Subject: Delivery robot for our buildings

Hello,

We run deliveries inside hospitals and office blocks, and porters lose hours waiting at doors. We want an indoor delivery robot with a six-door locker cabinet, about 200 a year. It is a middle-priced product.

It carries 40 kg in all, and every locker must take a carton 220 wide, 180 high and 400 mm deep. No locker floor below 450 mm, none of the openings above 1,450 mm. Collecting takes people an hour or more, so the lockers must be able to wait on a floor alone, locked and usable over a long weekend, while the driving part works elsewhere. With or without lockers, people must see which way it is heading.

Our doors have 800 mm clear width, our lift cars are 1,100 by 1,400 mm, and staff want to see over it, so keep it under 1,700 mm. There are door sills of 10 mm and ramps of 1:20. It should travel at 1.2 m/s, work an 8-hour shift and recharge by itself.

Floors are mopped and coffee gets spilled. People lean on open doors: allow 100 N at the free edge. Standing loaded with its doors open, the cabinet must pass a 10° tilt test. We need an emergency stop to ISO 13850. If the battery is flat, one person must be able to push everything out of a lift, so keep the loaded machine under 180 kg.

Our builder is a sheet-metal and assembly shop. They can't pay for a steel mould for any part longer than 500 mm, and two people do the assembly.

Regards,
Facilities purchasing

The designer's answer:

**Lockers that wait by themselves**

The sentence that shapes everything is that the lockers wait while the driving part works. So I have two machines: a cabinet that stands on its own legs, and a base that fetches it. Towing is the obvious way, but a 680 mm base ahead of a 626 mm cabinet makes 1,306 mm before any coupling, in a 1,400 mm lift car, and a towed cabinet is awkward to reverse out. I drive under the cabinet and lift it.

The cabinet hides the deck, so cameras and face need a neck outside it. The neck stands at the front of the base, and the cabinet's leg frames cross front and rear. The base therefore has to enter from the side. In corridors it must travel head first: it is then about 506 mm wide over the corner guards, while sideways the leg frames alone measure 831 mm and won't pass an 800 mm door.

That rules out two fixed driven wheels, which roll in one direction only. Mecanum wheels would do both, but their small rollers meet sills badly. I choose two steered units, one at each end, with four casters carrying the load.

**Driving, gripping and stopping**

I estimate 110 kg for base and empty cabinet, so 150 kg loaded. A 1:20 ramp takes 150 × 9.81 / 20 = 74 N, and rolling at 2% another 29 N. Four hub motors of 4 N m on tyres of 70 mm radius give 4 × 4 / 0.07 = 229 N. At 980°/s they run 1.2 m/s. Their brakes are also 4 N m each: 229 / 150 = 1.5 m/s², so about 0.5 m to stop on the level and 0.7 m down the ramp, plus reaction time.

Each unit slides on two 16 mm rods and is pressed down by two 70 N springs. With its own weight of some 8 kg that is about 220 N on the floor, and at a friction of 0.7 both units grip with 308 N. Braking needs a friction of 229 / 440 = 0.52 and the ramp 0.23, so both are to be tested on mopped floors. Stronger springs would grip better, but would take load off the casters that keep the machine upright. In a sideways emergency stop with an empty cabinet I estimate 97 N m of tipping moment, where a caster lifts at 105. That is thin. The brakes must shrink to 3 N m, which gives 97 × 3 / 4 = 73 N m but stops of 0.6 m, and 1.1 m down the ramp.

On a 10 mm sill two bump springs of 19 N/mm and the coils add about 430 N to the climbing unit. This takes load off the nearby casters. Laden, the rear pair still needs 200 N to follow, and rolling 29 N: all that the motors give at their rating, but for such a moment their peak of 10 N m each gives 571 N.

Steering turns ±100°, enough for straight and sideways. With locked wheels, 0.7 × 220 N × 0.043 m = 6.6 N m; a 2.5 N m gear motor through 18 and 72 teeth gives 10 N m on the spindle, which I rate at 8 to allow for losses. Because the turn is limited, the wheel leads run up the spindle's 14 mm bore without slip rings. The fork is 12.7 mm steel plate, with a wheel on either side. Two screws release it, and once its leads are unplugged the pair drops out for new tyres.

**Lifting and holding the cabinet**

The cabinet is about 47 kg, the goods 40 and the moving lift frame 7: 94 × 9.81 = 922 N. Four corner screws would have to be kept in step, so I use one central 16 × 5 ball screw and four guide rods. With all goods in the rear lockers this load sits 124 mm off the screw, and the rods rub in their 70 mm bushings: at a friction of 0.1 that adds 922 × 2 × 0.1 × 124 / 70 = 327 N. The drive is rated at 1,200 N and peaks at 2,400, so this worst case of 1,249 N slightly exceeds the rating for the few seconds of a lift. The rated force takes 1200 × 0.005 / (2π × 0.9) = 1.06 N m at the screw, and half of that at the motor through a 2:1 belt. A ball screw runs back under load, so the motor has a holding brake. The thrust goes into the 4.76 mm steel main plate; the 6.35 mm aluminium upper plate, on eight posts, guides the rods.

The stroke runs from -30 to +20 mm. At 0 the cabinet's casters hang 8 mm clear, which is enough on level floors. At a ramp's foot the rear legs stand 188 mm beyond the base casters and lose 188 / 20 = 9.4 mm, so for ramps and sills the lift goes to +20, with 28 mm clear.

Two aluminium box beams, 76.2 × 50.8 mm, carry the cabinet on four polyurethane pads. The base may arrive off centre, but no more than 19 mm, because the head stands that far from the cabinet's front. An acetal keel under the cabinet runs in between the beam troughs and centres it within 3 mm; two tapered pins do the rest.

Weight alone might not hold the cabinet down with all goods at the rear and a hard stop, where I estimate 280 N of pull. A small 200 N actuator draws a 6° wedge into an eye under the cabinet. With friction of 10° on both faces this gives 200 / (tan 16° + tan 10°) = about 430 N, and the wedge stays put without power.

Spilled coffee collects round the beams, so each sinks into a closed aluminium trough with rod wipers and a drain tube to the floor.

**A cabinet for a sheet-metal shop**

At 200 a year, laser and press brake suit nearly everything. The carcass is riveted 1.52 mm aluminium, and shell and doors are 1.9 mm. A steel cabinet would be simpler to weld but eats the mass limit; I keep steel for the tray, the legs, the service panel, and for the back panel, where its weight balances open doors. The edges on the door side and at the back are each framed by an extruded section bent round the cabinet.

The legs are 25.4 × 2 mm steel tube. With all goods in the front lockers, 54% of the 87 kg puts about 460 N on the front frame, whose two tubes pass through the tray's end wall 186 mm behind the feet. Both tubes stand on the same side of the cabinet, 92 mm apart, so the inner one may take 460 × 190 / 92 = 950 N. That is 950 × 186 / 798 mm³ = 221 MPa, against a yield of 355. But 100 N on the edge of an open front door puts 80 N more on this frame, 712 mm from the outer tube: 80 × 712 / 92 = 619 N, in all 366 MPa. That fails; a 3 mm wall would give 275. The tray's thin wall has to carry it too, so the legs need a load test.

The doors have latches that stay locked without power, and release wires end behind the locked service panel. The cabinet has its own 12.8 V, 6 Ah battery.

Skirts, deck and teal bands are too large for the shop's moulding budget, so they are vacuum-formed, and the flat covers are laser-cut and partly bent hot. Only neck, head, screen housing and small fittings are injection-moulded; the largest, the neck front, is 370 mm tall.

Motors, bearings, ball screw, casters, latches, drivers, scanners and batteries are bought.

**Wiring, assembly and service**

Two 25.6 V, 15 Ah packs lie low on either side of the lift. The stop button opens both channels of a contactor, which cuts the wheel, steering and lift drives and sets the brakes. A key switch frees the brakes from a reserve battery: 28 Wh at 4 × 10 W is about 40 minutes of pushing.

Wheels, drive units, and the lift on its upper plate are built on the bench. The main plate takes casters and batteries, then posts and drive units; the upper plate closes it, followed by the sensor bands, the lower teal band, electronics, the other covers, deck and beams, and last the neck's shells. In the cabinet, legs and electronics go in while the tray is open, then the carcass slides in. Isolator and fuses sit behind a hatch in the left side.

**Answering the email**

- Payload 40 kg: met by calculation for the wheel drives. Lifting with all goods at the rear slightly exceeds the lift's rating, though not its peak; this and the parked cabinet's legs are to be tested.
- Carton 220 × 180 × 400: met. The tightest opening is about 243 wide between hinge and latch screws and 204 high under the rivets; lockers are 450 deep.
- Locker heights: met, from 537 mm parked to 1,297 mm with the lift up.
- Waiting over a weekend: power is met by calculation; at 4 mA the battery lasts 1,500 hours, and after four days it still runs the 8 W screen for 5.6 × 12.8 / 8 = 9 hours. But the leg casters have no brakes, and 9 N roll the empty cabinet away: two must get brakes.
- Visible heading: met in corridors from ahead and beside, by the head. From behind, the cabinet hides it, and it doesn't look sideways while docking. So the waist lights must be wired separately, to light only the leading side.
- Door, lift and height: met, with 506 mm width, at most 914 mm length with casters turned out, and about 1,500 mm height with the lift up.
- Speed 1.2 m/s and ramps: met by calculation on dry floors. Sills: to be tested.
- Shift: 768 Wh / 90 W = 8.5 h with new batteries. The 90 W is my estimate and 768 / 8 = 96 W the limit, so the draw is to be measured, with safety-rated scanners fitted. Ageing will use up that reserve. For 8 hours at 80% capacity it needs 8 × 90 / 0.8 = 900 Wh: two 20 Ah packs, which hold 1,024 Wh, and room for them under the lift.
- Recharging: contact strips in the right side; to be tested with the dock, which isn't designed yet.
- 100 N on a door: for tipping met by calculation, about 38 N m against some 60 for the empty cabinet. The leg tubes fail and need the 3 mm wall. The hinges and their stops are to be tested.
- 10° tilt: I estimate 10.3°. To be tested, with almost no margin. The door-side feet must move outward; how far is to be worked out, and it may add width.
- Mass: about 150 kg loaded, to be weighed. Pushing takes some 30 N on the level, at the same 2% rolling resistance.
- ISO 13850: to be assessed. There is one button, on the left side only and 172 mm up, where the standard advises at least 600. A second must go on top of the head, within reach from both sides.
- Spills: to be tested.
- Moulding limit: met. Price and assembly hours: not costed; both are to be worked out, with two assemblers, before release.

Two more weak spots remain. While docking, the keel clears the trough ends by only 3 mm, so parking places must be flat. And the leg frames stand outside the bumper skirt, so people are guarded by the scanners, not by touch. These must therefore be safety-rated, to performance level d of ISO 13849-1, and low enough to see someone lying down, which costs money and space.

The model that follows has none of these changes yet. Brakes, feet, leg tubes and casters, charging dock, stop button, scanners and waist lights hold up its release. So do the larger packs: at 80% capacity the 15 Ah ones last only 6.8 h.

design.py (build123d, millimetres) builds the pieces and their assembly, and ends with product, the parts list, where each made piece names the folder of its shop programs. Its other words: bodies: what moves as one, the first standing still; joins: how the copies of a body hold; joints: a tree, each at 0 in the pose drawn; stops: copies that meet at the end of a range; couples: gears, screws, belts and cables; followers: pushed along until they touch; rolls: how it runs on the floor; springs: their two ends; cables: drawn only; order: each copy with the way it comes from, and how far; show: about six seconds of the product at work; along: threaded on before the wire is fixed; bends: pressed aside as the other moves; carries: the load of its use; yearly: how many are made in a year; spec: the ratings, loads, sizes and flows of such a product; drives: what moves each axis; tools: tool points with their payload. Part 1 of 6:

FILE: design.py
"""Indoor delivery robot: an all-direction base with neck and head that lifts a six-door locker cabinet on caster legs.

The head looks along -y and the doors face +x. Covers and cabinet panels are drawn where they stand; repeated pieces
are drawn about their own origin, and turned pieces about z.
"""
import math
from functools import cache

from build123d import *


# ---------------------------------------------------------------- stock and threads
DOOR_T, LINER_T, SHEET_T, BRACKET_T, STRIP_T = 1.9, 1.52, 1.9, 2.66, 3.04
PLATE_T, SLAB_T, BAR_T, FORK_T = 4.76, 6.35, 9.53, 12.7
PANEL_T, BAND_T, WALL, PANE_T, BOARD_T = 3, 2.5, 2.5, 1.5, 1.6
DRAFT = 1.5
INSIDE_R, EDGE_BREAK = 1.5, 0.3  # where moulded walls meet; on cut edges that a hand meets
HAND_GIRTH = 300  # an opening that is longer round than this lets a hand in
PITCH = {3: 0.5, 4: 0.7, 5: 0.8, 6: 1, 8: 1.25, 12: 1.75}
CLEAR = {3: 3.4, 4: 4.5, 5: 5.5, 6: 6.6, 8: 9, 12: 13}
CLINCH = {3: 4.2, 4: 5.4, 5: 6.4, 6: 8.7}  # holes for self-clinching nuts
RIVET_NUT_HOLE = 6
SINK = {4: 9, 6: 13.4}  # countersinks for ISO 10642
RIVET_HOLE, PILOT = 4.2, 3.1  # 4 mm rivet; 3.9 tapping screw

# ---------------------------------------------------------------- base: covers
HALF_W, HALF_L, CORNER_R, CROWN_R = 250, 340, 85, 900
SKIRT_Z, SEAM_Z, BAND_Z, SILL_Z, WAIST_Z, EAVE_Z, DECK_Z, DECK_TOP = 32, 125, 217, 263, 277, 325, 339, 372
SEAM_GAP, SKIRT_GAP = 0.6, 2  # the skirt moves under the panels
SKIRT_KNEE_Z, SKIRT_DRAFT, SKIRT_TUCK, SKIRT_BLEND_R, SKIRT_SPLIT_Y = 84, 3, 13, 150, 192
SKIRT_SCREW_X, SKIRT_SCREW_Z, SKIRT_SPACER = 160, 59, 4
GUARD_OFFSET, GUARD_ANGLE = 28, 38
GUARD_PROFILE = [(43, 31), (58, 46), (66, 76), (63, 103), (53, 126)]  # radius, height
SIDE_HALF, SIDE_SCREW_Y, SIDE_SCREW_Z = 228, 220, (137, 209)
RIB_HALF, RIB_DEPTH = 208, 14  # behind the side panels
HATCH_Y, HATCH_Z, HATCH_L, HATCH_H, HATCH_LOCK_Y = -145, 172, 128, 68, -194
CUP_Y, CUP_Z, CUP_L, CUP_H, CUP_R, CUP_DEPTH, STOP_Y, STOP_HOLE = 162, 172, 90, 66, 26, 28, 156, 22.3
OBLONG_Z, OBLONG_L, OBLONG_H, OBLONG_DEPTH = 193, 86, 39, 6.4
WRAP_EASE = 30  # the panels' crown is this much tighter than the plan's
CHARGE_Y, CHARGE_DEPTH, CHARGE_BOSS, CHARGE_FOOT = -160, 18, 32, 50  # charging block in the right side, which no leg frame crosses
CHARGE_L, CHARGE_H, CHARGE_PITCH, CHARGE_STUD, LUG_T, LUG_REACH = 66, 12, 18, 22, 1, 8  # its strips and their terminals
RELEASE_Y, AIR_SLOTS = 165, range(-90, 91, 15)  # the brake release's key switch and air slots in the right side
SONAR_Y, SONAR_Z, SONAR_PITCH, SONAR_D = 171, 240, 33, 18
BAND_SLOPE, BAND_R = 35, 7
CORE_X, CORE_Y, CORE_SIDE, CORE_END = 195, 292, 235, 159  # light wall, and where its cut corners begin
CORE_SCREW_Y, CORE_SCREW_X, CORE_SCREW_Z, CORE_FOOT, CORE_FOOT_X = 219, 141, 12, 15, 10
WELL = [(170, 200), (110, 288)]  # opening of both teal bands, one quarter
SCANNER_AT, SCANNER_SCREW = (195, -279), 15
LAMP_Z, LAMP_PITCH, LAMP_D = 270, 11.5, 4
DECK_ROWS = [  # height, half width, nose, corner radius, crown radius
    (328, 251, 340.7, 85, 900), (344, 249.3, 339.7, 85, 900), (360, 244, 338.8, 87, 850), (373, 235, 338.1, 92, 760),
    (384, 220, 337.6, 98, 650), (392, 199, 337.3, 102, 560), (398, 175, 337.1, 100, 500), (402, 149, 337, 88, 480),
    (406, 122, 336.9, 68, 480), (411, 97, 336.7, 46, 520), (419, 77, 336.5, 28, 640), (431, 66.5, 336.1, 18, 900),
    (446, 63, 335.6, 14, 1300)]
HUMP_BACK = [(-271, 470), (-278, 409), (-250, 402), (-230, DECK_TOP)]  # side view of the deck's step, y and z
POD_X, POD_Y, POD_Z, POD_TILT, POD_R = 160, -286, 409, 12, 16
TOP_PLATE_Z, TOP_PLATE_INSET, TOP_PLATE_FRONT = 375, 23, -220
DECK_OPENING = (441, 336)  # over the electronics, closed by the deck plate
GASKET_T = 4.5  # sponge rubber, which the deck plate squeezes by a third

# ---------------------------------------------------------------- base: neck and head
NECK_Z, NECK_HALF, NECK_FRONT, NECK_BACK, NECK_SPLIT, NECK_R = 437, 64, -336, -275, -310, 12
NECK_FLARE = [(690, 0), (697, 1.5), (703, 6), (710, 16)]  # height, widening under the head
HEAD_Z, HEAD_W, HEAD_H, HEAD_FRONT, HEAD_BACK = 756, 292, 102, -345, -273
HEAD_TAPER, CHIN_Z, CHIN_W, CHIN_H, CHIN_DEPTH = (3, 25), 734, 276, 24, 20  # front and back; a lip stands out of each lower flank of the back
VISOR_W, VISOR_H, EYE_X, EYE_D, EYE_RING, LENS_D = 274, 84, 98, 70, 4, 13
WINDOW_Z, WINDOW_W, WINDOW_H = 666, 94, 60
SLOT_Z, SLOT_W, SLOT_H, SCOOP_DROP, SCOOP_DEPTH = 613, 84, 19, 17, 6
EAR_Z, EAR_X, EAR_D = 567, 17.5, 16
SPEAKER_Z, SPEAKER_D = 501, 45
SPINE_Y, SPINE_TOP, SPINE_HALF, SPINE_ROOT, SPINE_FOOT, SPINE_WAY_Z = -287, 785, 34, 60, -243, 338
SPINE_SCREWS = [(x, -254) for x in (-40, 40)]
SPINE_TAPS = [(x, z) for z in (465, 686) for x in (-16, 16)]
NECK_BOSSES = [(s * x, z) for x, z in ((42, 462), (42, 538), (48, HEAD_Z)) for s in (-1, 1)]
POST_H = 14  # screw posts in the front shells, from the outer face
CAMERA_PITCH, CAMERA_BRACKET_Z = 22, 593
CAMERA_SCREWS, CAMERA_BRACKET_SCREWS = ([(s * CAMERA_PITCH / 2, z) for z in rows for s in (-1, 1)] for rows in ((WINDOW_Z, HEAD_Z), (CAMERA_BRACKET_Z,)))
FLOOR_LENS, FLOOR_TILT, FLOOR_DEPTH = (-322.5, 623), 40, 16  # y and z; its 58 degree field takes in the floor from 220 ahead of the base

# ---------------------------------------------------------------- base: chassis
MAIN_Z = 88
MAIN_TOP, UPPER_TOP = MAIN_Z + PLATE_T, WAIST_Z - BAND_T
UPPER_Z = UPPER_TOP - SLAB_T
POST_D, POST_L, DECK_POST_L = 19, UPPER_Z - MAIN_TOP, TOP_PLATE_Z - UPPER_TOP
HANGER_W, HANGER_HOLES, HANGER_Y, HANGER_X = 26, (23, 37), 225, 85
CASTER_X, CASTER_Y, CASTER_D, CASTER_TRAIL = 177, 232, 65, 15  # they lift at 105 N m with an empty cabinet; the brakes give 97
# The skirt hangs on rubber mounts and catches what lies under the scanners' plane. Each switch is slid up to it, trips after 1.5 and follows it for 8.
BUMPER_GAP, MOUNT_D, MOUNT_H, MOUNT_INSET = 8, 15, 15, 30
BUMPER_SIDE_Y, BUMPER_END_X, BUMPER_BODY, BUMPER_H, BUMPER_SCREW, BUMPER_SET = 150, 60, (-28, -14), 12, 9, 2
BATTERY_X, BATTERY_SIZE, STRAP_Y = 141, (176, 158, 84), 92
WIRE_WAYS = [(x, y) for x in (-100, 100) for y in (-140, 140)]
WIRE_WAY_D, CABLE_HOLE_D, PLUG_WAY_D, BUSH_WALL = 36, 26, 20, 1.5  # every way passes a plug of 14 by 8
UNIT_BOXES = {  # bought electronics on the upper plate: middle, size
    "Wheel driver": ((0, 165), (130, 80, 32)), "Servo driver": ((0, -95), (130, 40, 36)),
    "Contactor": ((0, 80), (90, 44, 46)), "Computer": ((-95, 0), (110, 100, 48))}
SOCKET_L, SOCKET_W, SOCKET_DEPTH = 14, 8, 4
SOCKETS = {  # keyed sockets in their lids
    "Wheel driver": {"power": (12, -28), "bus": (-20, -28), "release": (45, -28), "motor 1": (0, 22), "motor -1": (0, 11),
                     "brake 1": (-20, 33), "brake -1": (20, 33), "encoder 1": (-20, 22), "encoder -1": (20, 22)},
    "Servo driver": {"lift": (-24, -10), "bus out": (-5, -10), "front encoder": (14, -10), "rear encoder": (33, -10), "front motor": (52, -10),
                     "switch 0": (-24, 10), "switch 1": (-5, 10), "bus": (14, 10), "power": (33, 10), "rear motor": (52, 10)},
    "Contactor": {"in 0": (2, -13), "in 1": (19, -13), "in 2": (36, -13), "front": (-15, -13), "servo": (-32, -13),
                  "field 1": (-32, 13), "rear": (-15, 13), "field 0": (2, 13), "stop": (19, 13), "coil": (36, 13)},
    "Computer": {"power": (40, 0), "servo": (35, -40), "wheels": (40, 35), "head": (10, -40), "speaker": (-10, -40), "gauge": (-10, 0),
                 "scanner 0": (20, -20), "scanner 1": (20, 20)}}
POWER_BOARD_AT, POWER_BOARD, BOARD_EDGE, STANDOFF_L = (100, 0), (110, 90), 5, 8
POWER_PLUGS = {"supply": (-32, -37), "pods": (-12, -37), "neck": (8, -37), "lamps": (28, -37), "computer": (-47, 0), "lights": (47, 0), "latch": (47, -20),
               "contactor": (-34, 37), "stop": (-20, 37), "right sonars": (-4, 37), "left sonars": (14, 37), "cabinet": (31, 37),
               "front bumper": (-47, -20), "rear bumper": (47, 20)}
ISOLATOR_AT, FUSES_AT, UPRIGHT_SIZE = (208, -168), (208, -124), (36, 38, 102)  # both stand behind the hatch
DIODE_AT, DIODE_SIZE, RESERVE_AT, RESERVE_SIZE = (-135, 140), (60, 30, 20), (-160, -145), (75, 68, 38)

# ---------------------------------------------------------------- base: drive units
UNIT_Y, WHEEL_R, WHEEL_WELL_R = 226, 70, 95
ROD_X, ROD_D, BUSHING_D, BUSHING_L, BUSHING_FLANGE, BUSHING_HOLES = 120, 16, 28, 70, 6, (11, 15.5)  # LMH16L flange
DROOP, BUMP, SEAT_T = 8, 12, 3
CARRIER_Z = 170
CARRIER_TOP = CARRIER_Z + SLAB_T
SPRING_Z = CARRIER_TOP + BUSHING_FLANGE
SPRING_WIRE, SPRING_D, SPRING_COILS, SPRING_FREE, SPRING_L = 2.5, 28, 9, 109, UPPER_Z - SEAT_T - SPRING_Z  # 70 N each: less than the bare base weighs
# A drive unit mounts a sill ahead of its casters. On 10 mm its bump springs and coils take 430 N more, off those casters:
# laden, the rear pair then needs 200 N to follow, and the tyres grip with 600.
BUMP_SPRING_X, BUMP_SPRING_D = 72, 40
MODULE, GEAR_TEETH, PINION_TEETH, BACKLASH, GEAR_Z, GEAR_W = 1.5, 72, 18, 0.1, 151, 10
PINION_Y = MODULE * (GEAR_TEETH + PINION_TEETH) / 2
FORK_TOP, FORK_STEM, FORK_EAR, FORK_SCREW_Y, FORK_DOWEL_Y, FORK_DOWEL_SEAT = 143, 21, 14, 28, 20, 6
AXLE_D, AXLE_END, AXLE_THREAD, DOWEL_R = 15, 70, 11.5, 14
STEER_RANGE, STOP_R, STOP_ANGLE = 100, 43, 117
HOUSING_SCREW_R, STEER_MOTOR_R, ENCODER_SCREW_R, HOUSING_H, ENCODER_LIFT = 35.5, 17.5, 26.8, 42, 12
STEER_BEARING_Z = (0, 30)
HUB_SCREW_R, BRAKE_SCREW_R, WHEEL_BEARING_X = 24, 32.5, (27, 53)
# The brake's linings rub at a radius of 28, where 4 N m takes 200 N of spring force. The encoder's lead passes between brake and bore.
BRAKE_D, BRAKE_GAP, DISC_D, DISC_Z, CARRIER_BORE = 71, 0.1, 62, (36.6, 39.2), 76
STATOR_BORE, STATOR_D, AIR_GAP, ROTOR_D = 80, 104, 0.6, 114
CARRIER_WALL, SEAL_SEAT_D, SEAL_Z = (11, 20), 105, (13, 21)  # seat and fitted width of a V-ring VL-110, whose lip runs on the rim's face
BARREL_D, HUB_FLATS, HUB_FLATS_END, RING_SEAT_D, RING_Z = 37, 33, 42, 40, (44, 48)  # the brake's disc floats on the hub's four flats
MOTOR_LEAD, BRAKE_LEAD, ENCODER_LEAD = (-47, 3.5), (-27, -2.3), (-36.7, 0)
LEAD_HOLES = {MOTOR_LEAD: 7, BRAKE_LEAD: 2.2, ENCODER_LEAD: 2.4}  # a grommet seals the first; the others are potted
TYRE_X, TYRE_W, RIM_R = 43, 40, 60

# ---------------------------------------------------------------- base: lift
LIFT_DOWN, LIFT_UP, LEAD = 30, 20, 5  # it creeps at 10 mm/s, and only while the scanners see nobody within reach
GUIDE_X, BEAM_Y = 150, 105
BEAM_W, BEAM_H, BEAM_WALL, BEAM_L, BEAM_TOP, CAP_T = 76.2, 50.8, 3.175, 426, 426, 3
NOSE_L, NOSE_W, NOSE_H, NOSE_DROP = 13, 70, 36, 4.5  # the nose takes the last of the beam's length, at the end that enters the cabinet
BEAM_Z, SADDLE_TOP = BEAM_TOP - BEAM_H, BEAM_TOP + STRIP_T
SLOT_GAP, TROUGH_Z, TROUGH_PLAY, TROUGH_EAR, WIPER_D = 1.5, 341.5, 0.3, (4, 3), 22  # each beam sinks into a closed trough
STANDPIPE_X, STANDPIPE_D, STANDPIPE_H, SPILL_X, SPILL_D, SPILL_HOLE = 118, 24, 21, -125, 8, 12  # its cable way and its drain
PAD_X, PAD_Y, PAD_H, PAD_SQUEEZE, PIN_D, PIN_REACH, CONTACT_X, CONTACT_SCREW = 185, 122, 20, 0.5, 24, 13, 40, 20
TRAY_GAP = PAD_H - PAD_SQUEEZE
SADDLE_SCREW, BEAM_WINDOW, BEAM_WINDOW_W = (115, 22), (-120, 98), 22
# An actuator in the front beam pulls a wedge into the cabinet's keeper until it stalls: its 200 N draw the cabinet onto its pads with 430 N,
# and 40 kg in the rear lockers and a hard stop pull with 280. The reserve of stroke takes up 1.9 more of load, set and tolerance.
HOLD_STROKE, HOLD_RESERVE, HOLD_WEDGE, HOLD_GAP, BOLT_H, BOLT_PLAY, BOLT_LEG = 32, 18, 6, 9, 13, 0.2, (-79, -69)
ACTUATOR_X, ACTUATOR_W, ACTUATOR_H, ACTUATOR_DROP, ACTUATOR_ROD, ACTUATOR_SCREWS = (-46, 54), 20, 36, 15, 10, [(34, 0), (48, 0)]
KEEPER_X, KEEPER_W, KEEPER_LOW, KEEPER_SILL, KEEPER_EYE = 14, 28.575, 2.5, 6.5, (20, 9.5)  # heights over the saddle
BOLT_GUIDE_L, BOLT_GUIDE_W, BOLT_GUIDE_H, HOLD_SCREW = 50, 57.15, 17.462, (16, 22)
KEEPER_RIB_W, KEEPER_RIB_H, KEEPER_WAY_D, BRACKET_FOOT = 30, 18, 16, 30
# A keel under the cabinet runs in between the two troughs and centres it within 3, which the pins' cones take out; its ears end the run.
KEEL_HALF, KEEL_DROP, KEEL_NOSE, KEEL_TIP, KEEL_EAR, KEEL_SCREWS = 61, 45, (20, 120), 15, (12, 78), [(x, s * 44) for s in (-1, 1) for x in (-150, -10)]
BUFFER_D, BUFFER_BORE, BUFFER_T, CAP_BORE = 28, 18, 6, 25  # the lower buffer gives 0.8 under the drive's peak, and the arms stay 3 over the batteries
CHANNEL_Z, CHANNEL_HALF, CHANNEL_H, ARM_SCREW_Y, NUT_SCREW_R = 222, 42, 22, 18, 19
BLOCK_SCREW_R, CAP_SCREW_R, BLOCK_H, BLOCK_FLANGE, BLOCK_SPIGOT = 31, 20, 20, 8, 40
BELT_PITCH, BIG_TEETH, SMALL_TEETH, LIFT_MOTOR_Y, LIFT_MOTOR_R, BELT_Z, BELT_SET = 5, 30, 15, -93, 23, 70, 1.5
SWITCH_Y, SWITCH_Z = 56, (206, 258)  # the switches slow the lift down 6 before either end

# ---------------------------------------------------------------- cabinet
FRONT_Y, REAR_Y, BOTTOM_Z, ROOF_Z, SHELL_R = -254, 372, 427, 1296, 77
FACE_X, BACK_X, FRAME = 242, -224, 17
MID_Y = (FRONT_Y + REAR_Y) / 2
SHELL_X, TUNNEL_Y = (-210, 214), (-170, 190)
REAR_SLOT_X, REAR_SLOT_ANGLES = (-194, 192), (11, 50)  # the long opening in the lower rear corner, round the leg frame's rail
WAKE_X, WAKE_ANGLE, WAKE_D, WAKE_DEPTH = 192, 45, 30, 11  # button on the roof's front corner, clear of the surround's lip
PEG_X, PEG_INSET, PEG_D, PEG_L = (150, 202), 10, 16, 38  # pegs under the tunnel's edges
DOOR_GAP, ROW_GAP, ROW_Z, DOOR_DEPTH = 3, 5, (545, 829, 1066), 12
OPEN_FRONT, OPEN_REAR, OPEN_TOP, OPEN_R = FRONT_Y + FRAME, REAR_Y - FRAME, ROOF_Z - FRAME, SHELL_R - FRAME
DOOR_ROWS = [(ROW_Z[0] + ROW_GAP / 2, ROW_Z[1] - ROW_GAP / 2), (ROW_Z[1] + ROW_GAP / 2, ROW_Z[2] - ROW_GAP / 2),
             (ROW_Z[2] + ROW_GAP / 2, OPEN_TOP - DOOR_GAP)]
DOOR_MID = [(low + high) / 2 for low, high in DOOR_ROWS]
DOOR_EDGE = MID_Y - OPEN_FRONT - DOOR_GAP
HINGE_L, HINGE_NECK, HINGE_SCREW_X, HINGE_PITCH, DOOR_SWING = 64, (4, 32), 206, 40, 105
HINGE_DEPTH, HINGE_SET, HINGE_PIN, KNUCKLE_D = 5, 6, 3.5, 5.8  # the pin lies behind the door's face and inside its edge
WING_T, WING_REACH = 4.6, 45
EJECTOR_AT, EJECTOR_D, EJECTOR_L, EJECTOR_PIN, EJECTOR_STROKE = (-16, -50), 10, 34, 5, 15  # it pushes an unlatched door out far enough to grip
HINGE_X, HINGE_OFF = FACE_X - HINGE_DEPTH, DOOR_EDGE - HINGE_SET
HINGE_Z = [mid + s * off for mid, off in zip(DOOR_MID, (85, 65)) for s in (-1, 1)] + [DOOR_ROWS[2][0] + 38, OPEN_TOP - OPEN_R - 41]
ROOF_PLAY, LIP_PLAY = 0.8, 0.6  # the surrounds' room over the liner and under the shell; their sides spring over the liner
LINER_X, LINER_Z, INNER_X = (-220, 226), 516, (BACK_X + LINER_T, 228)
POST_HALF, RIVET_X, LIP, SHELF_BACK_RIVET = 32, (-150, 140), 20, 110
SHELF_Z = [z + 3 for z in ROW_Z[1:]]
BACK_SCREW_X, BACK_RIVET_Z = -211, (580, 800, 1020, 1240)
LATCH_X, LATCH_Y, LATCH_STROKE, LATCH_SCREWS = 212, 14.5, 7, [(178, -14), (178, 14)]
LATCH_BODY, LATCH_HALF, LATCH_SET, LATCH_PLATE_SCREWS = (170, 219.5), 21, 1.5, [(195, -33), (195, 33)]
TRAY_Z, TRAY_Y, TRAY_X = SADDLE_TOP + TRAY_GAP, (-200, 318), (-217, 224)
TRAY_TOP, FLOOR_SCREW_X, SKIN_SCREW_X, PANEL_SCREW_Y = TRAY_Z + SHEET_T, (-120, 110), (-150, -50, 50), (-110, 228)
PANEL_LOCKS, PANEL_FLANGE, PANEL_DROP = [(210, -10), (210, 50)], 13, 2.5  # the service panel is locked from below
LOCK_BOARD_AT, LOCK_BOARD, CELL_AT, CELL_SIZE = (172, -130), (90, 120), (115, 34), (150, 75, 42)
LOCK_PLUGS = {"battery": (-24, -52), "base": (-4, -52), "screen": (16, -52), "wake": (-22, 52),
              **{f"latch {k + 1}": (37, 14.4 * k - 30) for k in range(6)}}
RISER_AT, RISER_D, ROOF_WAY_D = (110, MID_Y), 36, 24  # cable way through the centre post
SHELL_HOLES = [(-198, 534, 7)]  # x, z, diameter
LEG_HOLE_D, DRAIN_X, DRAIN_D, DRAIN_ANGLE = 32, -160, 6, 36

# ---------------------------------------------------------------- cabinet: legs and screen
TUBE_D, TUBE_WALL, PLUG_L, PLUG_LIP, BEND_NOTCH_D, NOTCH_BACK = 25.4, 2, 25, 2, 26, 6
LEG_FOOT, LEG_TOP, LEG_PITCH, HOOP_R = 106, 470, 92, 55
LEGS = {  # plane, outer upright, far foot, top bend radius, hoop height, inner end
    "front": dict(y=-386, x=-190, foot=190, r=120, hoop=237, end=-30),
    "rear": dict(y=420, x=165, foot=-190, r=55, hoop=215, end=208)}
LOW_BAR_Z, REAR_RUNG_Z, FRONT_RUNG_ANGLE = 128, 375, 36  # the front rung sits in the bend of its uprights
RAIL_Y, RAIL_END = 348, -188  # the rail at the top of the rear frame
LEG_WHEEL_D, LEG_WHEEL_Z, LEG_TRAIL = 60, 38, 24
SCREEN_AT, SCREEN_TILT, SCREEN_W, SCREEN_H, SCREEN_R = (159, MID_Y, 1393), 49, 296, 216, 24
BEZEL_H, BACK_H, GLASS_W, GLASS_H = 14, 17, 244, 174
SCREEN_BOSSES = [(u * 78, v * 131) for u in (-1, 1) for v in (-1, 1)]
SCREEN_MOUNTS = [(25, -20), (25, 20)]
STAND_ROWS = [  # height, middle x, half length, half width
    (-4, 96, 101, 79), (7, 107, 87, 67), (22, 118, 73, 57), (42, 129, 60, 50), (66, 140, 47, 44), (92, 149, 34, 39), (116, 157, 24, 35)]
STAND_LAND = 1  # its foot ends in an upright rim
STAND_SCREWS = [(x, MID_Y + s * 57) for x in (90, 127) for s in (-1, 1)]  # reached from the top lockers


# ================================================================ sketch and feature helpers
def sin(degrees):
    return math.sin(math.radians(degrees))


def cos(degrees):
    return math.cos(math.radians(degrees))


def tan(degrees):
    return math.tan(math.radians(degrees))


def ring(radius, count, start=0, at=(0, 0)):
    """Points evenly spaced on a circle."""
    return [(at[0] + radius * cos(start + 360 * k / count), at[1] + radius * sin(start + 360 * k / count)) for k in range(count)]


def four(x, y, at=(0, 0)):
    """The corners of a rectangle about a point."""
    return [(at[0] + u * x, at[1] + v * y) for v in (-1, 1) for u in (-1, 1)]


def seat(point, way):
    """A place whose z points along way."""
    return Plane(origin=point, z_dir=way).location


def across_y(y):
    """The plane at y, with x to the right and z up; it faces -y."""
    return Plane.XZ.offset(-y)


def polygon(points, radii=0, plane=Plane.XY):
    """A closed sketch with rounded corners."""
    radii = radii if isinstance(radii, (list, tuple)) else [radii] * len(points)
    edges, corners = [], [Vector(*p) for p in points]
    ends = []
    for k, (here, r) in enumerate(zip(corners, radii)):
        a, b = (corners[k - 1] - here).normalized(), (corners[(k + 1) % len(corners)] - here).normalized()
        half = a.get_angle(b) / 2
        start, end = (here + a * (r / tan(half)), here + b * (r / tan(half))) if r else (here, here)
        if r:
            edges.append(Edge.make_three_point_arc(start, here + (a + b).normalized() * (r / sin(half) - r), end))
        ends.append((start, end))
    edges += [Edge.make_line(ends[k - 1][1], ends[k][0]) for k in range(len(ends)) if (ends[k - 1][1] - ends[k][0]).length > 1e-6]
    face = Face(Wire(edges))
    return Sketch([plane.location * (face if face.normal_at().Z > 0 else -face)])


def folded(points, t, radii=None, plane=Plane.XY):
    """The section of a folded sheet: one face runs through points, the sheet lies to its left; radii are inside radii."""
    radii = radii or [t] * (len(points) - 2)
    corners = [Vector(*p) for p in points]
    ways = [(b - a).normalized() for a, b in zip(corners, corners[1:])]
    left = [Vector(-w.Y, w.X) for w in ways]
    shifts = [left[0], *((a + b) / (1 + a.dot(b)) for a, b in zip(left, left[1:])), left[-1]]
    other = [tuple(p + s * t)[:2] for p, s in zip(corners, shifts)]
    turns = [a.cross(b).Z > 0 for a, b in zip(ways, ways[1:])]
    near, far = [r + t * on for r, on in zip(radii, turns)], [r + t * (not on) for r, on in zip(radii, turns)]
    return polygon([*points, *other[::-1]], [0, *near, 0, 0, *far[::-1], 0], plane)


def oblong(length, height, r=None, at=(0, 0), plane=Plane.XY):
    """A rectangle with round corners; without r its ends are half circles."""
    corners = four(length / 2, height / 2, at)
    return polygon([corners[k] for k in (0, 1, 3, 2)], min(length, height) / 2 if r is None else r, plane)


def turned(outside, inside=()):
    """The half section of a turned piece from its outside and its bore, each as (diameter, z) with z rising."""
    inside = inside or [(0, outside[0][1]), (0, outside[-1][1])]
    return polygon([(d / 2, z) for d, z in [*outside, *inside[::-1]]], 0, Plane.XZ)


def block(x, y, z, mode=Mode.ADD):
    """A box between pairs of limits."""
    with Locations(tuple(sum(pair) / 2 for pair in (x, y, z))):
        Box(*(abs(b - a) for a, b in (x, y, z)), mode=mode)


def rods(d, spots, z0, z1, plane=Plane.XY, mode=Mode.ADD):
    """Round bosses from z0 to z1, square to a plane."""
    with Locations(*(plane.location * Pos(x, y, (z0 + z1) / 2) for x, y in spots)):
        Cylinder(d / 2, abs(z1 - z0), mode=mode)


def holes(d, spots, z0, z1, plane=Plane.XY):
    """Round holes from z0 to z1, square to a plane."""
    rods(d, spots, z0, z1, plane, Mode.SUBTRACT)


def slots(d, spots, reach, z0, z1, plane=Plane.XY):
    """Holes drawn out by reach, as (x, y), to either side."""
    for at in spots:
        extrude(oblong(d + 2 * reach[0], d + 2 * reach[1], at=at, plane=plane.offset(z0)), z1 - z0, mode=Mode.SUBTRACT)


def cones(d0, d1, spots, z0, z1, plane=Plane.XY, mode=Mode.ADD):
    """Drafted bosses or holes: d0 across at z0, d1 at z1."""
    (low, d_low), (high, d_high) = sorted([(z0, d0), (z1, d1)])
    with Locations(*(plane.location * Pos(x, y, (low + high) / 2) for x, y in spots)):
        Cone(d_low / 2, d_high / 2, high - low, mode=mode)


def tapped(d, spots, z, depth, plane=Plane.XY):
    """Blind threads from z, depth along the plane's normal (negative: against it), with the tap drill's run-on and point."""
    way, core = math.copysign(1, depth), round(d - PITCH[d], 1)
    floor = z + depth + way * 3 * PITCH[d]
    holes(d, spots, z, z + depth, plane)
    holes(core, spots, z, floor, plane)
    cones(core, 0, spots, floor, floor + way * core / 2 / tan(59), plane, Mode.SUBTRACT)


def countersunk(d, spots, top, t, plane=Plane.XY):
    """Holes for countersunk screws through a plate."""
    holes(CLEAR[d], spots, top - t, top, plane)
    cones(SINK[d], CLEAR[d], spots, top, top - (SINK[d] - CLEAR[d]) / 2, plane, Mode.SUBTRACT)


def root(part, plane):
    """The edges along which walls and bosses stand on the face in this plane."""
    return [edge for face in part.faces().filter_by(plane) if abs(plane.to_local_coords(face.center()).Z) < 0.01
            for wire in face.inner_wires() for edge in wire.edges()]


def open_contours(face):
    """The outline of a plate's face, and those of its openings that a hand gets into."""
    return [face.outer_wire(), *(wire for wire in face.inner_wires() if wire.length > HAND_GIRTH)]


def edges_broken(blank, *ways):
    """A flat blank with its open contours chamfered on the faces that look these ways."""
    with BuildPart() as part:
        add(blank)
        faces = [part.faces().sort_by(Axis((0, 0, 0), way))[-1] for way in ways]
        chamfer([edge for face in faces for wire in open_contours(face) for edge in wire.edges()], EDGE_BREAK)
    return part.part


def deburred(blank, t):
    """A folded sheet with its cut edges broken on both sides; round holes stay sharp, for their clinch nuts and screws."""
    across = lambda edge: abs(edge.length - t) < 0.001
    with BuildPart() as part:
        add(blank)
        cut = [face for face in part.faces() if any(map(across, face.edges()))]
        chamfer([edge for face in cut for edge in face.edges() if not (across(edge) or edge.is_closed)], EDGE_BREAK)
    return part.part


def outline(half_w, nose, r, crown, z=0):
    """The plan of the base: straight sides, crowned ends and round corners."""
    cx = half_w - r
    cy = nose - crown + math.sqrt((crown - r) ** 2 - cx ** 2)
    meet = 90 - math.degrees(math.asin(cx / (crown - r)))
    (mx, my), (tx, ty) = ((cx + r * cos(a), cy + r * sin(a)) for a in (meet / 2, meet))
    edges = []
    for s in (1, -1):
        at = lambda x, y: (s * x, s * y, z)
        edges += [Edge.make_line(at(half_w, -cy), at(half_w, cy)), Edge.make_three_point_arc(at(half_w, cy), at(mx, my), at(tx, ty)),
                  Edge.make_three_point_arc(at(tx, ty), at(0, nose), at(-tx, ty)),
                  Edge.make_three_point_arc(at(-tx, ty), at(-mx, my), at(-half_w, cy))]
    return Face(Wire(edges))


def plan(inset, z):
    return outline(HALF_W - inset, HALF_L - inset, CORNER_R - inset, CROWN_R - inset, z)


def on_crown(x, z):
    """The place on the rear crown at x: its y points out of the base."""
    return Pos(0, HALF_L - CROWN_R, z) * Rot(0, 0, -math.degrees(math.asin(x / CROWN_R))) * Pos(0, CROWN_R, 0)


def flat(place, x=0, y=0, z=0):
    """Where a point of a placed piece lies in plan."""
    return tuple((place * Pos(x, y, z)).position)[:2]


def gear_teeth(teeth, z):
    """Involute spur teeth, 20 degrees, the first tooth on +x."""
    pitch_r = MODULE * teeth / 2
    base_r, root_r, tip_r = pitch_r * cos(20), pitch_r - 1.25 * MODULE, pitch_r + MODULE
    involute = lambda r: math.sqrt(max((r / base_r) ** 2 - 1, 0)) - math.acos(min(base_r / r, 1))
    half = lambda r: math.degrees((math.pi * MODULE / 2 - BACKLASH) / (2 * pitch_r) + involute(pitch_r) - involute(r))
    low, edges = max(base_r, root_r), []
    for k in range(teeth):
        at = lambda r, side, step=0: (r * cos(a := 360 * (k + step) / teeth + side * half(r)), r * sin(a), z)
        edges += [Edge.make_three_point_arc(at(low, s), at((low + tip_r) / 2, s), at(tip_r, s)) for s in (-1, 1)]
        edges += [Edge.make_line(at(tip_r, -1), at(tip_r, 1)), Edge.make_line(at(root_r, 1), at(root_r, -1, 1))]
        edges += [Edge.make_line(at(root_r, s), at(low, s)) for s in (-1, 1) if low > root_r]
    return Face(Wire(edges))


# ================================================================ where repeated things stand
ENDS = [Rot(0, 0, 180), Rot(0, 0, 0)]  # front, rear
UNITS = [Pos(0, -UNIT_Y), Pos(0, UNIT_Y) * Rot(0, 0, 180)]  # y of a drive unit points to the middle of the base
WHEELS = [unit * Rot(0, 0, turn) * Pos(0, 0, WHEEL_R) * Rot(0, 90, 0) for unit in UNITS for turn in (0, 180)]
POSTS, DECK_POSTS = four(222, 92) + four(118, 296), four(140, 185)
RODS, GUIDES, CASTERS = four(ROD_X, UNIT_Y), four(GUIDE_X, BEAM_Y), four(CASTER_X, CASTER_Y)
HANGERS = [Pos(x, y, UPPER_Z) * Rot(0, 0, -90 if x > 0 else 90) for x, y in four(HALF_W - PANEL_T, HANGER_Y)]
END_HANGERS = [end * on_crown(x, UPPER_Z) * Pos(0, -PANEL_T - 0.2) for end in ENDS for x in (-HANGER_X, HANGER_X)]
HANGER_SCREWS = [flat(place, 0, -y) for place in HANGERS + END_HANGERS for y in HANGER_HOLES]
CORNERS = [Pos(0, 0, (WAIST_Z + EAVE_Z) / 2) * Rot(*turn) for turn in ((0, 0, 0), (0, 0, 180), (180, 0, 0), (0, 180, 0))]
CORNER_WEB = Pos((CORE_X + CORE_END) / 2 - PANEL_T, (CORE_SIDE + CORE_Y - PANEL_T) / 2) * Rot(
    0, 0, -math.degrees(math.atan2(CORE_Y - PANEL_T - CORE_SIDE, CORE_X - CORE_END)))  # y points out of the corner
CORNER_SCREWS, CORNER_HEAD_SCREWS = ([flat(place * CORNER_WEB, x, -CORE_FOOT) for place in CORNERS] for x in (CORE_FOOT_X, -CORE_FOOT_X))
SCANNERS = [Rot(0, 0, turn) * Pos(*SCANNER_AT, WAIST_Z) * Rot(0, 0, 36) for turn in (0, 180)]
SCANNER_SCREWS = [flat(place, s * SCANNER_SCREW) for place in SCANNERS for s in (-1, 1)]
SCANNER_WAYS = [flat(place) for place in SCANNERS]
SKIRT_INSET = (SEAM_Z - SKIRT_KNEE_Z) * tan(SKIRT_DRAFT) + (SKIRT_KNEE_Z - SKIRT_SCREW_Z) * tan(SKIRT_TUCK)
SKIRT_STAYS = [end * on_crown(x, 0) for end in ENDS for x in (-SKIRT_SCREW_X, SKIRT_SCREW_X)]
SKIRT_SEAT = Plane(origin=(0, -SKIRT_INSET, SKIRT_SCREW_Z), x_dir=(1, 0, 0), z_dir=(0, cos(SKIRT_TUCK), -sin(SKIRT_TUCK)))
STAY_TOP, SKIRT_MOUNTS = MAIN_Z - MOUNT_H, [flat(place, 0, -MOUNT_INSET) for place in SKIRT_STAYS]
BUMPERS = [end * place for end in ENDS for place in (Pos(HALF_W, BUMPER_SIDE_Y, MAIN_TOP) * Rot(0, 0, -90), on_crown(BUMPER_END_X, MAIN_TOP))]  # y points out
BUMPER_HOLES = ring(BUMPER_SCREW, 2, 0, (0, sum(BUMPER_BODY) / 2))
BUMPER_SCREWS = [flat(place, *at) for place in BUMPERS for at in BUMPER_HOLES]
CHARGE_WALL = HALF_W - CHARGE_DEPTH
CHARGE_FOOT_HOLES = ring(30, 2, 90, (CHARGE_WALL - 24, CHARGE_Y))
CHARGE_FOOT_SCREWS = [flat(ENDS[0], *at) for at in CHARGE_FOOT_HOLES]
CORNER_AT = (HALF_W - CORNER_R, HALF_L - CROWN_R + math.sqrt((CROWN_R - CORNER_R) ** 2 - (HALF_W - CORNER_R) ** 2))
GUARDS = [Pos(u * CORNER_AT[0], v * CORNER_AT[1]) * Rot(0, 0, math.degrees(math.atan2(v * sin(GUARD_ANGLE), u * cos(GUARD_ANGLE)))) for u, v in four(1, 1)]
PODS = [Pos(s * POD_X, POD_Y, POD_Z) * Rot(POD_TILT, 0, 0) for s in (-1, 1)]
BOXES = {name: [Pos(*at, UPPER_TOP)] for name, (at, size) in UNIT_BOXES.items()}
BOXES["Wheel driver"].insert(0, Rot(0, 0, 180) * BOXES["Wheel driver"][0])
BOX_SCREWS = [flat(place, s * (UNIT_BOXES[name][1][0] / 2 + 6)) for name in BOXES for place in BOXES[name] for s in (-1, 1)]
POWER_STUDS = four(POWER_BOARD[0] / 2 - BOARD_EDGE, POWER_BOARD[1] / 2 - BOARD_EDGE, POWER_BOARD_AT)
LOCK_STUDS = four(LOCK_BOARD[0] / 2 - BOARD_EDGE, LOCK_BOARD[1] / 2 - BOARD_EDGE, LOCK_BOARD_AT)
STRAP_SCREWS = four(BATTERY_X, STRAP_Y)
CELL_SCREWS = [(CELL_AT[0], CELL_AT[1] + s * (CELL_SIZE[1] / 2 + 13)) for s in (-1, 1)]
UPRIGHT_TAPS = ring(12, 2)
ISOLATOR_SCREWS = [(x + u, y + v) for x, y in (ISOLATOR_AT, FUSES_AT) for u, v in UPRIGHT_TAPS]
SWITCH_SCREWS = [(s * 10, SWITCH_Y + 16) for s in (-1, 1)]
DIODE_SCREWS, RESERVE_SCREWS = (ring(size[0] / 2 + 6, 2, 0, at) for size, at in ((DIODE_SIZE, DIODE_AT), (RESERVE_SIZE, RESERVE_AT)))
GUIDE_SCREWS = [spot for at in GUIDES for spot in four(*BUSHING_HOLES, at)]
BEAMS = [Pos(0, -BEAM_Y), Pos(0, BEAM_Y)]
PINS, PADS = [flat(beam, -GUIDE_X) for beam in BEAMS], four(PAD_X, PAD_Y)
ARM_SCREWS = four(GUIDE_X, ARM_SCREW_Y)
HOLD, CONTACT = BEAMS[0] * Pos(0, 0, SADDLE_TOP), BEAMS[1] * Pos(-CONTACT_X, 0)
BOLT_GUIDE_X = KEEPER_X - HOLD_GAP - BOLT_GUIDE_L / 2
HOLD_SCREWS, KEEPER_AT = four(*HOLD_SCREW, (BOLT_GUIDE_X, 0)), flat(HOLD, KEEPER_X + FORK_T / 2)
SPILLS, STANDPIPES = ([flat(beam, x) for beam in BEAMS] for x in (SPILL_X, STANDPIPE_X))
CONTACT_SCREWS = [flat(CONTACT, s * CONTACT_SCREW) for s in (-1, 1)]
SIDES = [Rot(0, 0, 0), Rot(180, 0, 0)]  # the rear column of doors is the front one turned over
LATCHES = [Pos(0, MID_Y, z) * side for z in DOOR_MID for side in SIDES]
HINGES = [Pos(HINGE_X, MID_Y, z) * side * Pos(0, -HINGE_OFF) for row in range(3) for side in SIDES for z in HINGE_Z[2 * row:2 * row + 2]]
HINGE_HOLES = [(HINGE_SCREW_X, z + s * HINGE_PITCH / 2) for z in HINGE_Z for s in (-1, 1)]
BACK_HOLES = [(BACK_SCREW_X, z) for z in DOOR_MID]
SHELF_RIVETS = [(x, z - LIP + 7) for z in SHELF_Z for x in RIVET_X]
FLOOR_RIVETS = [(x, ROW_Z[0] - LIP + 7) for x in RIVET_X]
SHELF_Y = [MID_Y + s * (POST_HALF + (MID_Y - POST_HALF - OPEN_FRONT - LINER_T) / 2) for s in (-1, 1)]
SILL_RIVETS = [(y + s * SHELF_BACK_RIVET, ROW_Z[0] - LIP + 7) for y in SHELF_Y for s in (-1, 0, 1)]
BACK_RIVETS = [(MID_Y + s * POST_HALF / 2, z) for s in (-1, 1) for z in BACK_RIVET_Z] + [
    (y + s * SHELF_BACK_RIVET, z - LIP + 7) for z in SHELF_Z for y in SHELF_Y for s in (-1, 1)] + SILL_RIVETS
POST_RIVETS = [(x, MID_Y + s * (POST_HALF + LIP - 8)) for s in (-1, 1) for x in RIVET_X]
FLOOR_SCREWS = [(x, y) for y in (TRAY_Y[0] - 12, TRAY_Y[1] + 12) for x in FLOOR_SCREW_X]
PANEL_SCREWS = [(INNER_X[1] - 10, y) for y in PANEL_SCREW_Y]
SKIN_SCREWS = [(x, y) for y in (TUNNEL_Y[0] + 15, TUNNEL_Y[1] - 15) for x in SKIN_SCREW_X]
PEGS = [(x, y) for y in (TUNNEL_Y[0] + PEG_INSET, TUNNEL_Y[1] - PEG_INSET) for x in PEG_X]
SCREEN = Pos(*SCREEN_AT) * Rot(0, SCREEN_TILT, 0)  # x runs down the glass, z out of it, from the seam of the housing
for leg in LEGS.values():
    leg["way"] = math.copysign(1, leg["foot"] - leg["x"])  # along the hoop; the uprights bend the same way along y
    leg["uprights"] = (leg["x"], leg["x"] + leg["way"] * LEG_PITCH)
LEG_ENDS = [(x, leg["end"], leg["way"]) for leg in LEGS.values() for x in leg["uprights"]]
TRAY_MID = sum(TRAY_X) / 2
LEG_FEET = [(x, leg["y"]) for leg in LEGS.values() for x in (leg["x"], leg["foot"])]


# ================================================================ base: covers
@cache
def skirt_body(wall=0):
    """All that the lower skirt encloses: it leans in a little, then tucks under."""
    rows = [(SEAM_Z + 12, -12 * tan(SKIRT_DRAFT) + wall / cos(SKIRT_DRAFT)), None,
            (SKIRT_Z - 14, SKIRT_INSET + (SKIRT_SCREW_Z - SKIRT_Z + 14) * tan(SKIRT_TUCK) + wall / cos(SKIRT_TUCK))]
    half = (SKIRT_TUCK - SKIRT_DRAFT) / 2
    rows[1] = (SKIRT_KNEE_Z + wall * sin(SKIRT_DRAFT + half) / cos(half),
               (SEAM_Z - SKIRT_KNEE_Z) * tan(SKIRT_DRAFT) + wall * cos(SKIRT_DRAFT + half) / cos(half))
    with BuildPart() as part:
        loft([plan(inset, z) for z, inset in rows], ruled=True)
        fillet(part.edges().filter_by_position(Axis.Z, rows[1][0] - 0.1, rows[1][0] + 0.1), SKIRT_BLEND_R - wall)
    return part.part


def skirt(y0, y1):
    with BuildPart() as part:
        add(skirt_body())
        add(skirt_body(PANEL_T), mode=Mode.SUBTRACT)
        block((-300, 300), (y0, y1), (SKIRT_Z, SEAM_Z - SKIRT_GAP), Mode.INTERSECT)
        for stay in SKIRT_STAYS:
            holes(CLEAR[4], [(0, 0)], -6, 3, Plane(stay * SKIRT_SEAT.location))
    return part.part


def make_front_skirt():
    return skirt(-400, SKIRT_SPLIT_Y)


def make_rear_skirt():
    return skirt(SKIRT_SPLIT_Y + 0.2, 400)


def guard_body(wall=0):
    """The dome of a corner guard, about the middle of the base's corner; x points out."""
    points = [(r - wall, z) for r, z in GUARD_PROFILE]
    rim = Edge.make_spline([(r, 0, z) for r, z in points])
    back = Wire.make_polygon([rim @ 1, (0, 0, points[-1][1]), (0, 0, points[0][1]), rim @ 0], close=False)
    return Pos(GUARD_OFFSET, 0) * Rot(0, 0, 180) * Solid.revolve(Face(Wire([rim, *back.edges()])), 360, Axis.Z)


def guard_seat():
    """The skirt as a corner guard meets it, the same to either side."""
    rows = [(SEAM_Z + 12, -12 * tan(SKIRT_DRAFT)), (SKIRT_KNEE_Z, (SEAM_Z - SKIRT_KNEE_Z) * tan(SKIRT_DRAFT)),
            (SKIRT_Z - 14, SKIRT_INSET + (SKIRT_SCREW_Z - SKIRT_Z + 14) * tan(SKIRT_TUCK))]
    flank = lambda r: polygon([(r / cos(GUARD_ANGLE), 0), (-20, r / sin(GUARD_ANGLE) + 20 / tan(GUARD_ANGLE)),
                               (-20, -r / sin(GUARD_ANGLE) - 20 / tan(GUARD_ANGLE))], [r, 0, 0]).faces()[0]
    seat_body = Solid.make_loft([(Pos(0, 0, z) * flank(CORNER_R - inset + 0.1)).outer_wire() for z, inset in rows], True)
    knee = [e for e in seat_body.edges().filter_by_position(Axis.Z, SKIRT_KNEE_Z - 0.1, SKIRT_KNEE_Z + 0.1) if e.center().X > 0]
    return seat_body.fillet(SKIRT_BLEND_R, knee)


def make_corner_guard():
    with BuildPart() as part:
        add(guard_body())
        add(guard_seat(), mode=Mode.SUBTRACT)
        block((-60, 20), (-100, 100), (0, 200), Mode.SUBTRACT)
    return part.part


def wrap(z0, z1, end_y):
    """A strip bent hot round the rear end of the base; short flats lie between its bends."""
    lean, crown = 11.7, CROWN_R - WRAP_EASE
    peak = HALF_L + crown * (1 / cos(lean) - 1)
    knee = peak - HALF_W * tan(lean)
    section = folded([(HALF_W, end_y), (HALF_W, knee), (0, peak), (-HALF_W, knee), (-HALF_W, end_y)], PANEL_T,
                     [r - PANEL_T for r in (CORNER_R, crown, CORNER_R)], Plane.XY.offset(z0))
    extrude(section, z1 - z0)


def make_end_panel():
    with BuildPart() as part:
        wrap(SEAM_Z, BAND_Z, SIDE_HALF + 0.3)
        extrude(oblong(OBLONG_L, OBLONG_H, at=(0, OBLONG_Z), plane=across_y(HALF_L + 5)), 20, mode=Mode.SUBTRACT)
    return part.part

def make_sensor_band():
    with BuildPart() as part:
        wrap(BAND_Z, SILL_Z - 0.3, 0.2)
        holes(SONAR_D, [(SONAR_Y + s * SONAR_PITCH / 2, SONAR_Z) for s in (-1, 1)], -300, 300, Plane.YZ)
    return part.part


SIDE = Plane.YZ.offset(HALF_W - PANEL_T)  # inner face of the left side panel
SIDE_SCREWS = [(s * SIDE_SCREW_Y, z) for s in (-1, 1) for z in SIDE_SCREW_Z]


def side_panel():
    extrude(oblong(2 * SIDE_HALF, BAND_Z - SEAM_Z, 0, (0, (BAND_Z + SEAM_Z) / 2), SIDE), PANEL_T)
    holes(CLEAR[3], SIDE_SCREWS, 0, PANEL_T, SIDE)


def make_right_panel():
    with BuildPart() as part:
        side_panel()
        for y in AIR_SLOTS:
            extrude(oblong(5, 44, at=(y, HATCH_Z), plane=SIDE), PANEL_T, mode=Mode.SUBTRACT)
        extrude(oblong(OBLONG_L, OBLONG_H, at=(CHARGE_Y, HATCH_Z), plane=SIDE), PANEL_T, mode=Mode.SUBTRACT)
        holes(STOP_HOLE, [(RELEASE_Y, HATCH_Z)], 0, PANEL_T, SIDE)  # 22 mm panel hole, IEC 60947-5-1
    return part.part


def make_left_panel():
    with BuildPart() as part:
        side_panel()
        extrude(oblong(HATCH_L, HATCH_H, 5, (HATCH_Y, HATCH_Z), SIDE), PANEL_T, mode=Mode.SUBTRACT)
        extrude(oblong(CUP_L, CUP_H, CUP_R, (CUP_Y, CUP_Z), SIDE), PANEL_T, mode=Mode.SUBTRACT)
    return part.part


def make_panel_rib():
    with BuildPart() as part:
        block((HALF_W - PANEL_T - RIB_DEPTH, HALF_W - PANEL_T), (-RIB_HALF, RIB_HALF), (0, PANEL_T))
    return part.part


def make_hatch():
    with BuildPart() as part:
        extrude(oblong(HATCH_L - 1, HATCH_H - 1, 4.5, (HATCH_Y, HATCH_Z), SIDE), PANEL_T)
        holes(CLEAR[5], [(HATCH_LOCK_Y, HATCH_Z)], 0, PANEL_T, SIDE)
    return part.part


def make_hatch_frame():
    with BuildPart() as part:
        extrude(oblong(HATCH_L + 6, HATCH_H + 14, 5, (HATCH_Y + 4, HATCH_Z), SIDE), -BRACKET_T)
        extrude(oblong(HATCH_L - 32, HATCH_H - 12, 5, (HATCH_Y + 10, HATCH_Z), SIDE), -BRACKET_T, mode=Mode.SUBTRACT)
        holes(CLINCH[5], [(HATCH_LOCK_Y, HATCH_Z)], -BRACKET_T, 0, SIDE)
    return part.part


def cup_body(wall=0):
    """The stop button's recess, from the panel's inner face down; with wall, the outside of its cup."""
    grow = 2 * wall
    with BuildPart() as part:
        extrude(oblong(CUP_L + grow, CUP_H + grow, CUP_R + wall), -CUP_DEPTH - wall, taper=10)
        fillet(part.faces().sort_by(Axis.Z)[0].edges(), 4 + wall)
    return part.part


def make_stop_cup():
    with BuildPart() as part:
        add(cup_body(2))
        extrude(oblong(CUP_L + 9, CUP_H + 14, CUP_R + 6), -2)  # flange, bonded behind the panel
        fillet(root(part, Plane.XY.offset(-2)), INSIDE_R)
        add(cup_body(), mode=Mode.SUBTRACT)
        holes(STOP_HOLE, [(STOP_Y - CUP_Y, 0)], -CUP_DEPTH - 3, 0)  # 22 mm panel hole, IEC 60947-5-1
    return part.part


def make_oblong_cover():
    """z points out of the base from the crown: a face with a rim, and a flange that follows the inside of the panel."""
    inside = CROWN_R - WRAP_EASE - PANEL_T
    with BuildPart() as part:
        extrude(oblong(OBLONG_L + 10, OBLONG_H + 8, plane=Plane.XY.offset(-OBLONG_DEPTH)), OBLONG_DEPTH)
        rods(2 * inside, [(0, -PANEL_T - inside)], -OBLONG_H, OBLONG_H, Plane.XZ, Mode.INTERSECT)
        extrude(oblong(OBLONG_L - 2, OBLONG_H - 2, plane=Plane.XY.offset(-5)), 5, taper=3)
        extrude(oblong(OBLONG_L - 6, OBLONG_H - 6, plane=Plane.XY.offset(-OBLONG_DEPTH)), OBLONG_DEPTH - 2, taper=3, mode=Mode.SUBTRACT)
    return part.part


CHARGE_STUDS, CHARGE_STRIPS, CHARGE_BOSSES = four(CHARGE_STUD, CHARGE_PITCH / 2), ring(CHARGE_PITCH / 2, 2, 90), ring(CHARGE_BOSS, 2)


def charging_body(wall=0):
    """The charging block, z out of the base from the panel's face; with wall, the room in it."""
    with BuildPart() as part:
        extrude(oblong(OBLONG_L - 1.4 - 2 * wall, OBLONG_H - 1.4 - 2 * wall, plane=Plane.XY.offset(-CHARGE_DEPTH)), CHARGE_DEPTH - wall, taper=1)
        fillet(part.faces().sort_by(Axis.Z)[-1].edges(), 1)
    return part.part


def make_charging_block():
    with BuildPart() as part:
        add(charging_body())
        add(charging_body(WALL), mode=Mode.SUBTRACT)
        cones(7.4, 7.9, CHARGE_BOSSES, -CHARGE_DEPTH, -WALL)
        cones(PILOT + 0.1, PILOT - 0.2, CHARGE_BOSSES, -CHARGE_DEPTH, -WALL, mode=Mode.SUBTRACT)
        holes(CLEAR[3], CHARGE_STUDS, -WALL, 0)
        slots(9.6, [(3, y) for x, y in CHARGE_STRIPS], (5, 0), -WALL, 0)  # the terminals bear on the copper itself
    return part.part


def make_charging_strip():
    with BuildPart() as part:
        extrude(oblong(CHARGE_L, CHARGE_H), PLATE_T)
        holes(3, ring(CHARGE_STUD, 2), 0, PLATE_T)
        holes(4, [(0, 0)], 0, PLATE_T)
    return part.part


def make_charging_bracket():  # leads the dock's push into the main plate
    wall, top = Plane.YZ.offset(CHARGE_WALL), HATCH_Z + OBLONG_H / 2 + 4
    with BuildPart() as part:
        section = [(CHARGE_WALL - CHARGE_FOOT, MAIN_TOP), (CHARGE_WALL, MAIN_TOP), (CHARGE_WALL, top)]
        extrude(folded(section, PLATE_T, [5], across_y(CHARGE_Y)), OBLONG_L / 2 + 2, both=True)
        extrude(oblong(34, 30, 5, (CHARGE_Y, HATCH_Z), wall), -PLATE_T, mode=Mode.SUBTRACT)
        holes(CLEAR[4], ring(CHARGE_BOSS, 2, 0, (CHARGE_Y, HATCH_Z)), -PLATE_T, 0, wall)
        holes(CLEAR[5], CHARGE_FOOT_HOLES, MAIN_TOP, MAIN_TOP + PLATE_T)
    return part.part


@cache
def band_body(wall=0, below=0):
    """A teal band as a tray, its rim on z = 0."""
    with BuildPart() as part:
        extrude(plan(wall / cos(BAND_SLOPE) - below * tan(BAND_SLOPE), -below), WAIST_Z - SILL_Z - wall + below, taper=BAND_SLOPE)
        fillet(part.faces().sort_by(Axis.Z)[-1].edges(), BAND_R - wall)
    return part.part


WELL_POINTS = [(u * x, v * y) for u, v in ((1, 1), (-1, 1), (-1, -1), (1, -1)) for x, y in WELL[::u * v]]
LAMPS = [((k - 1.5) * LAMP_PITCH, LAMP_Z) for k in range(4)]


def band():
    add(band_body())
    add(band_body(BAND_T, 1), mode=Mode.SUBTRACT)
    extrude(polygon(WELL_POINTS, 8), 20, mode=Mode.SUBTRACT)


def make_upper_band():
    with BuildPart() as part:
        band()
        holes(CLEAR[4], CORNER_HEAD_SCREWS, 5, 20)
    return part.part


def make_lower_band():
    with BuildPart() as part:
        band()
        holes(CLEAR[4], CORNER_SCREWS, 5, 20)
        holes(CLEAR[3], SCANNER_SCREWS, 5, 20)
        holes(PLUG_WAY_D, SCANNER_WAYS, 5, 20)
        holes(LAMP_D, [(x, z - SILL_Z) for x, z in LAMPS], 0, 15, across_y(-HALF_L + 14))
    return part.part


def light_wall(half, screw):
    with BuildPart() as part:
        extrude(oblong(2 * half, EAVE_Z - WAIST_Z - 0.4, 1), PANEL_T)
        holes(CLEAR[3], four(screw, CORE_SCREW_Z), 0, PANEL_T)
    return part.part
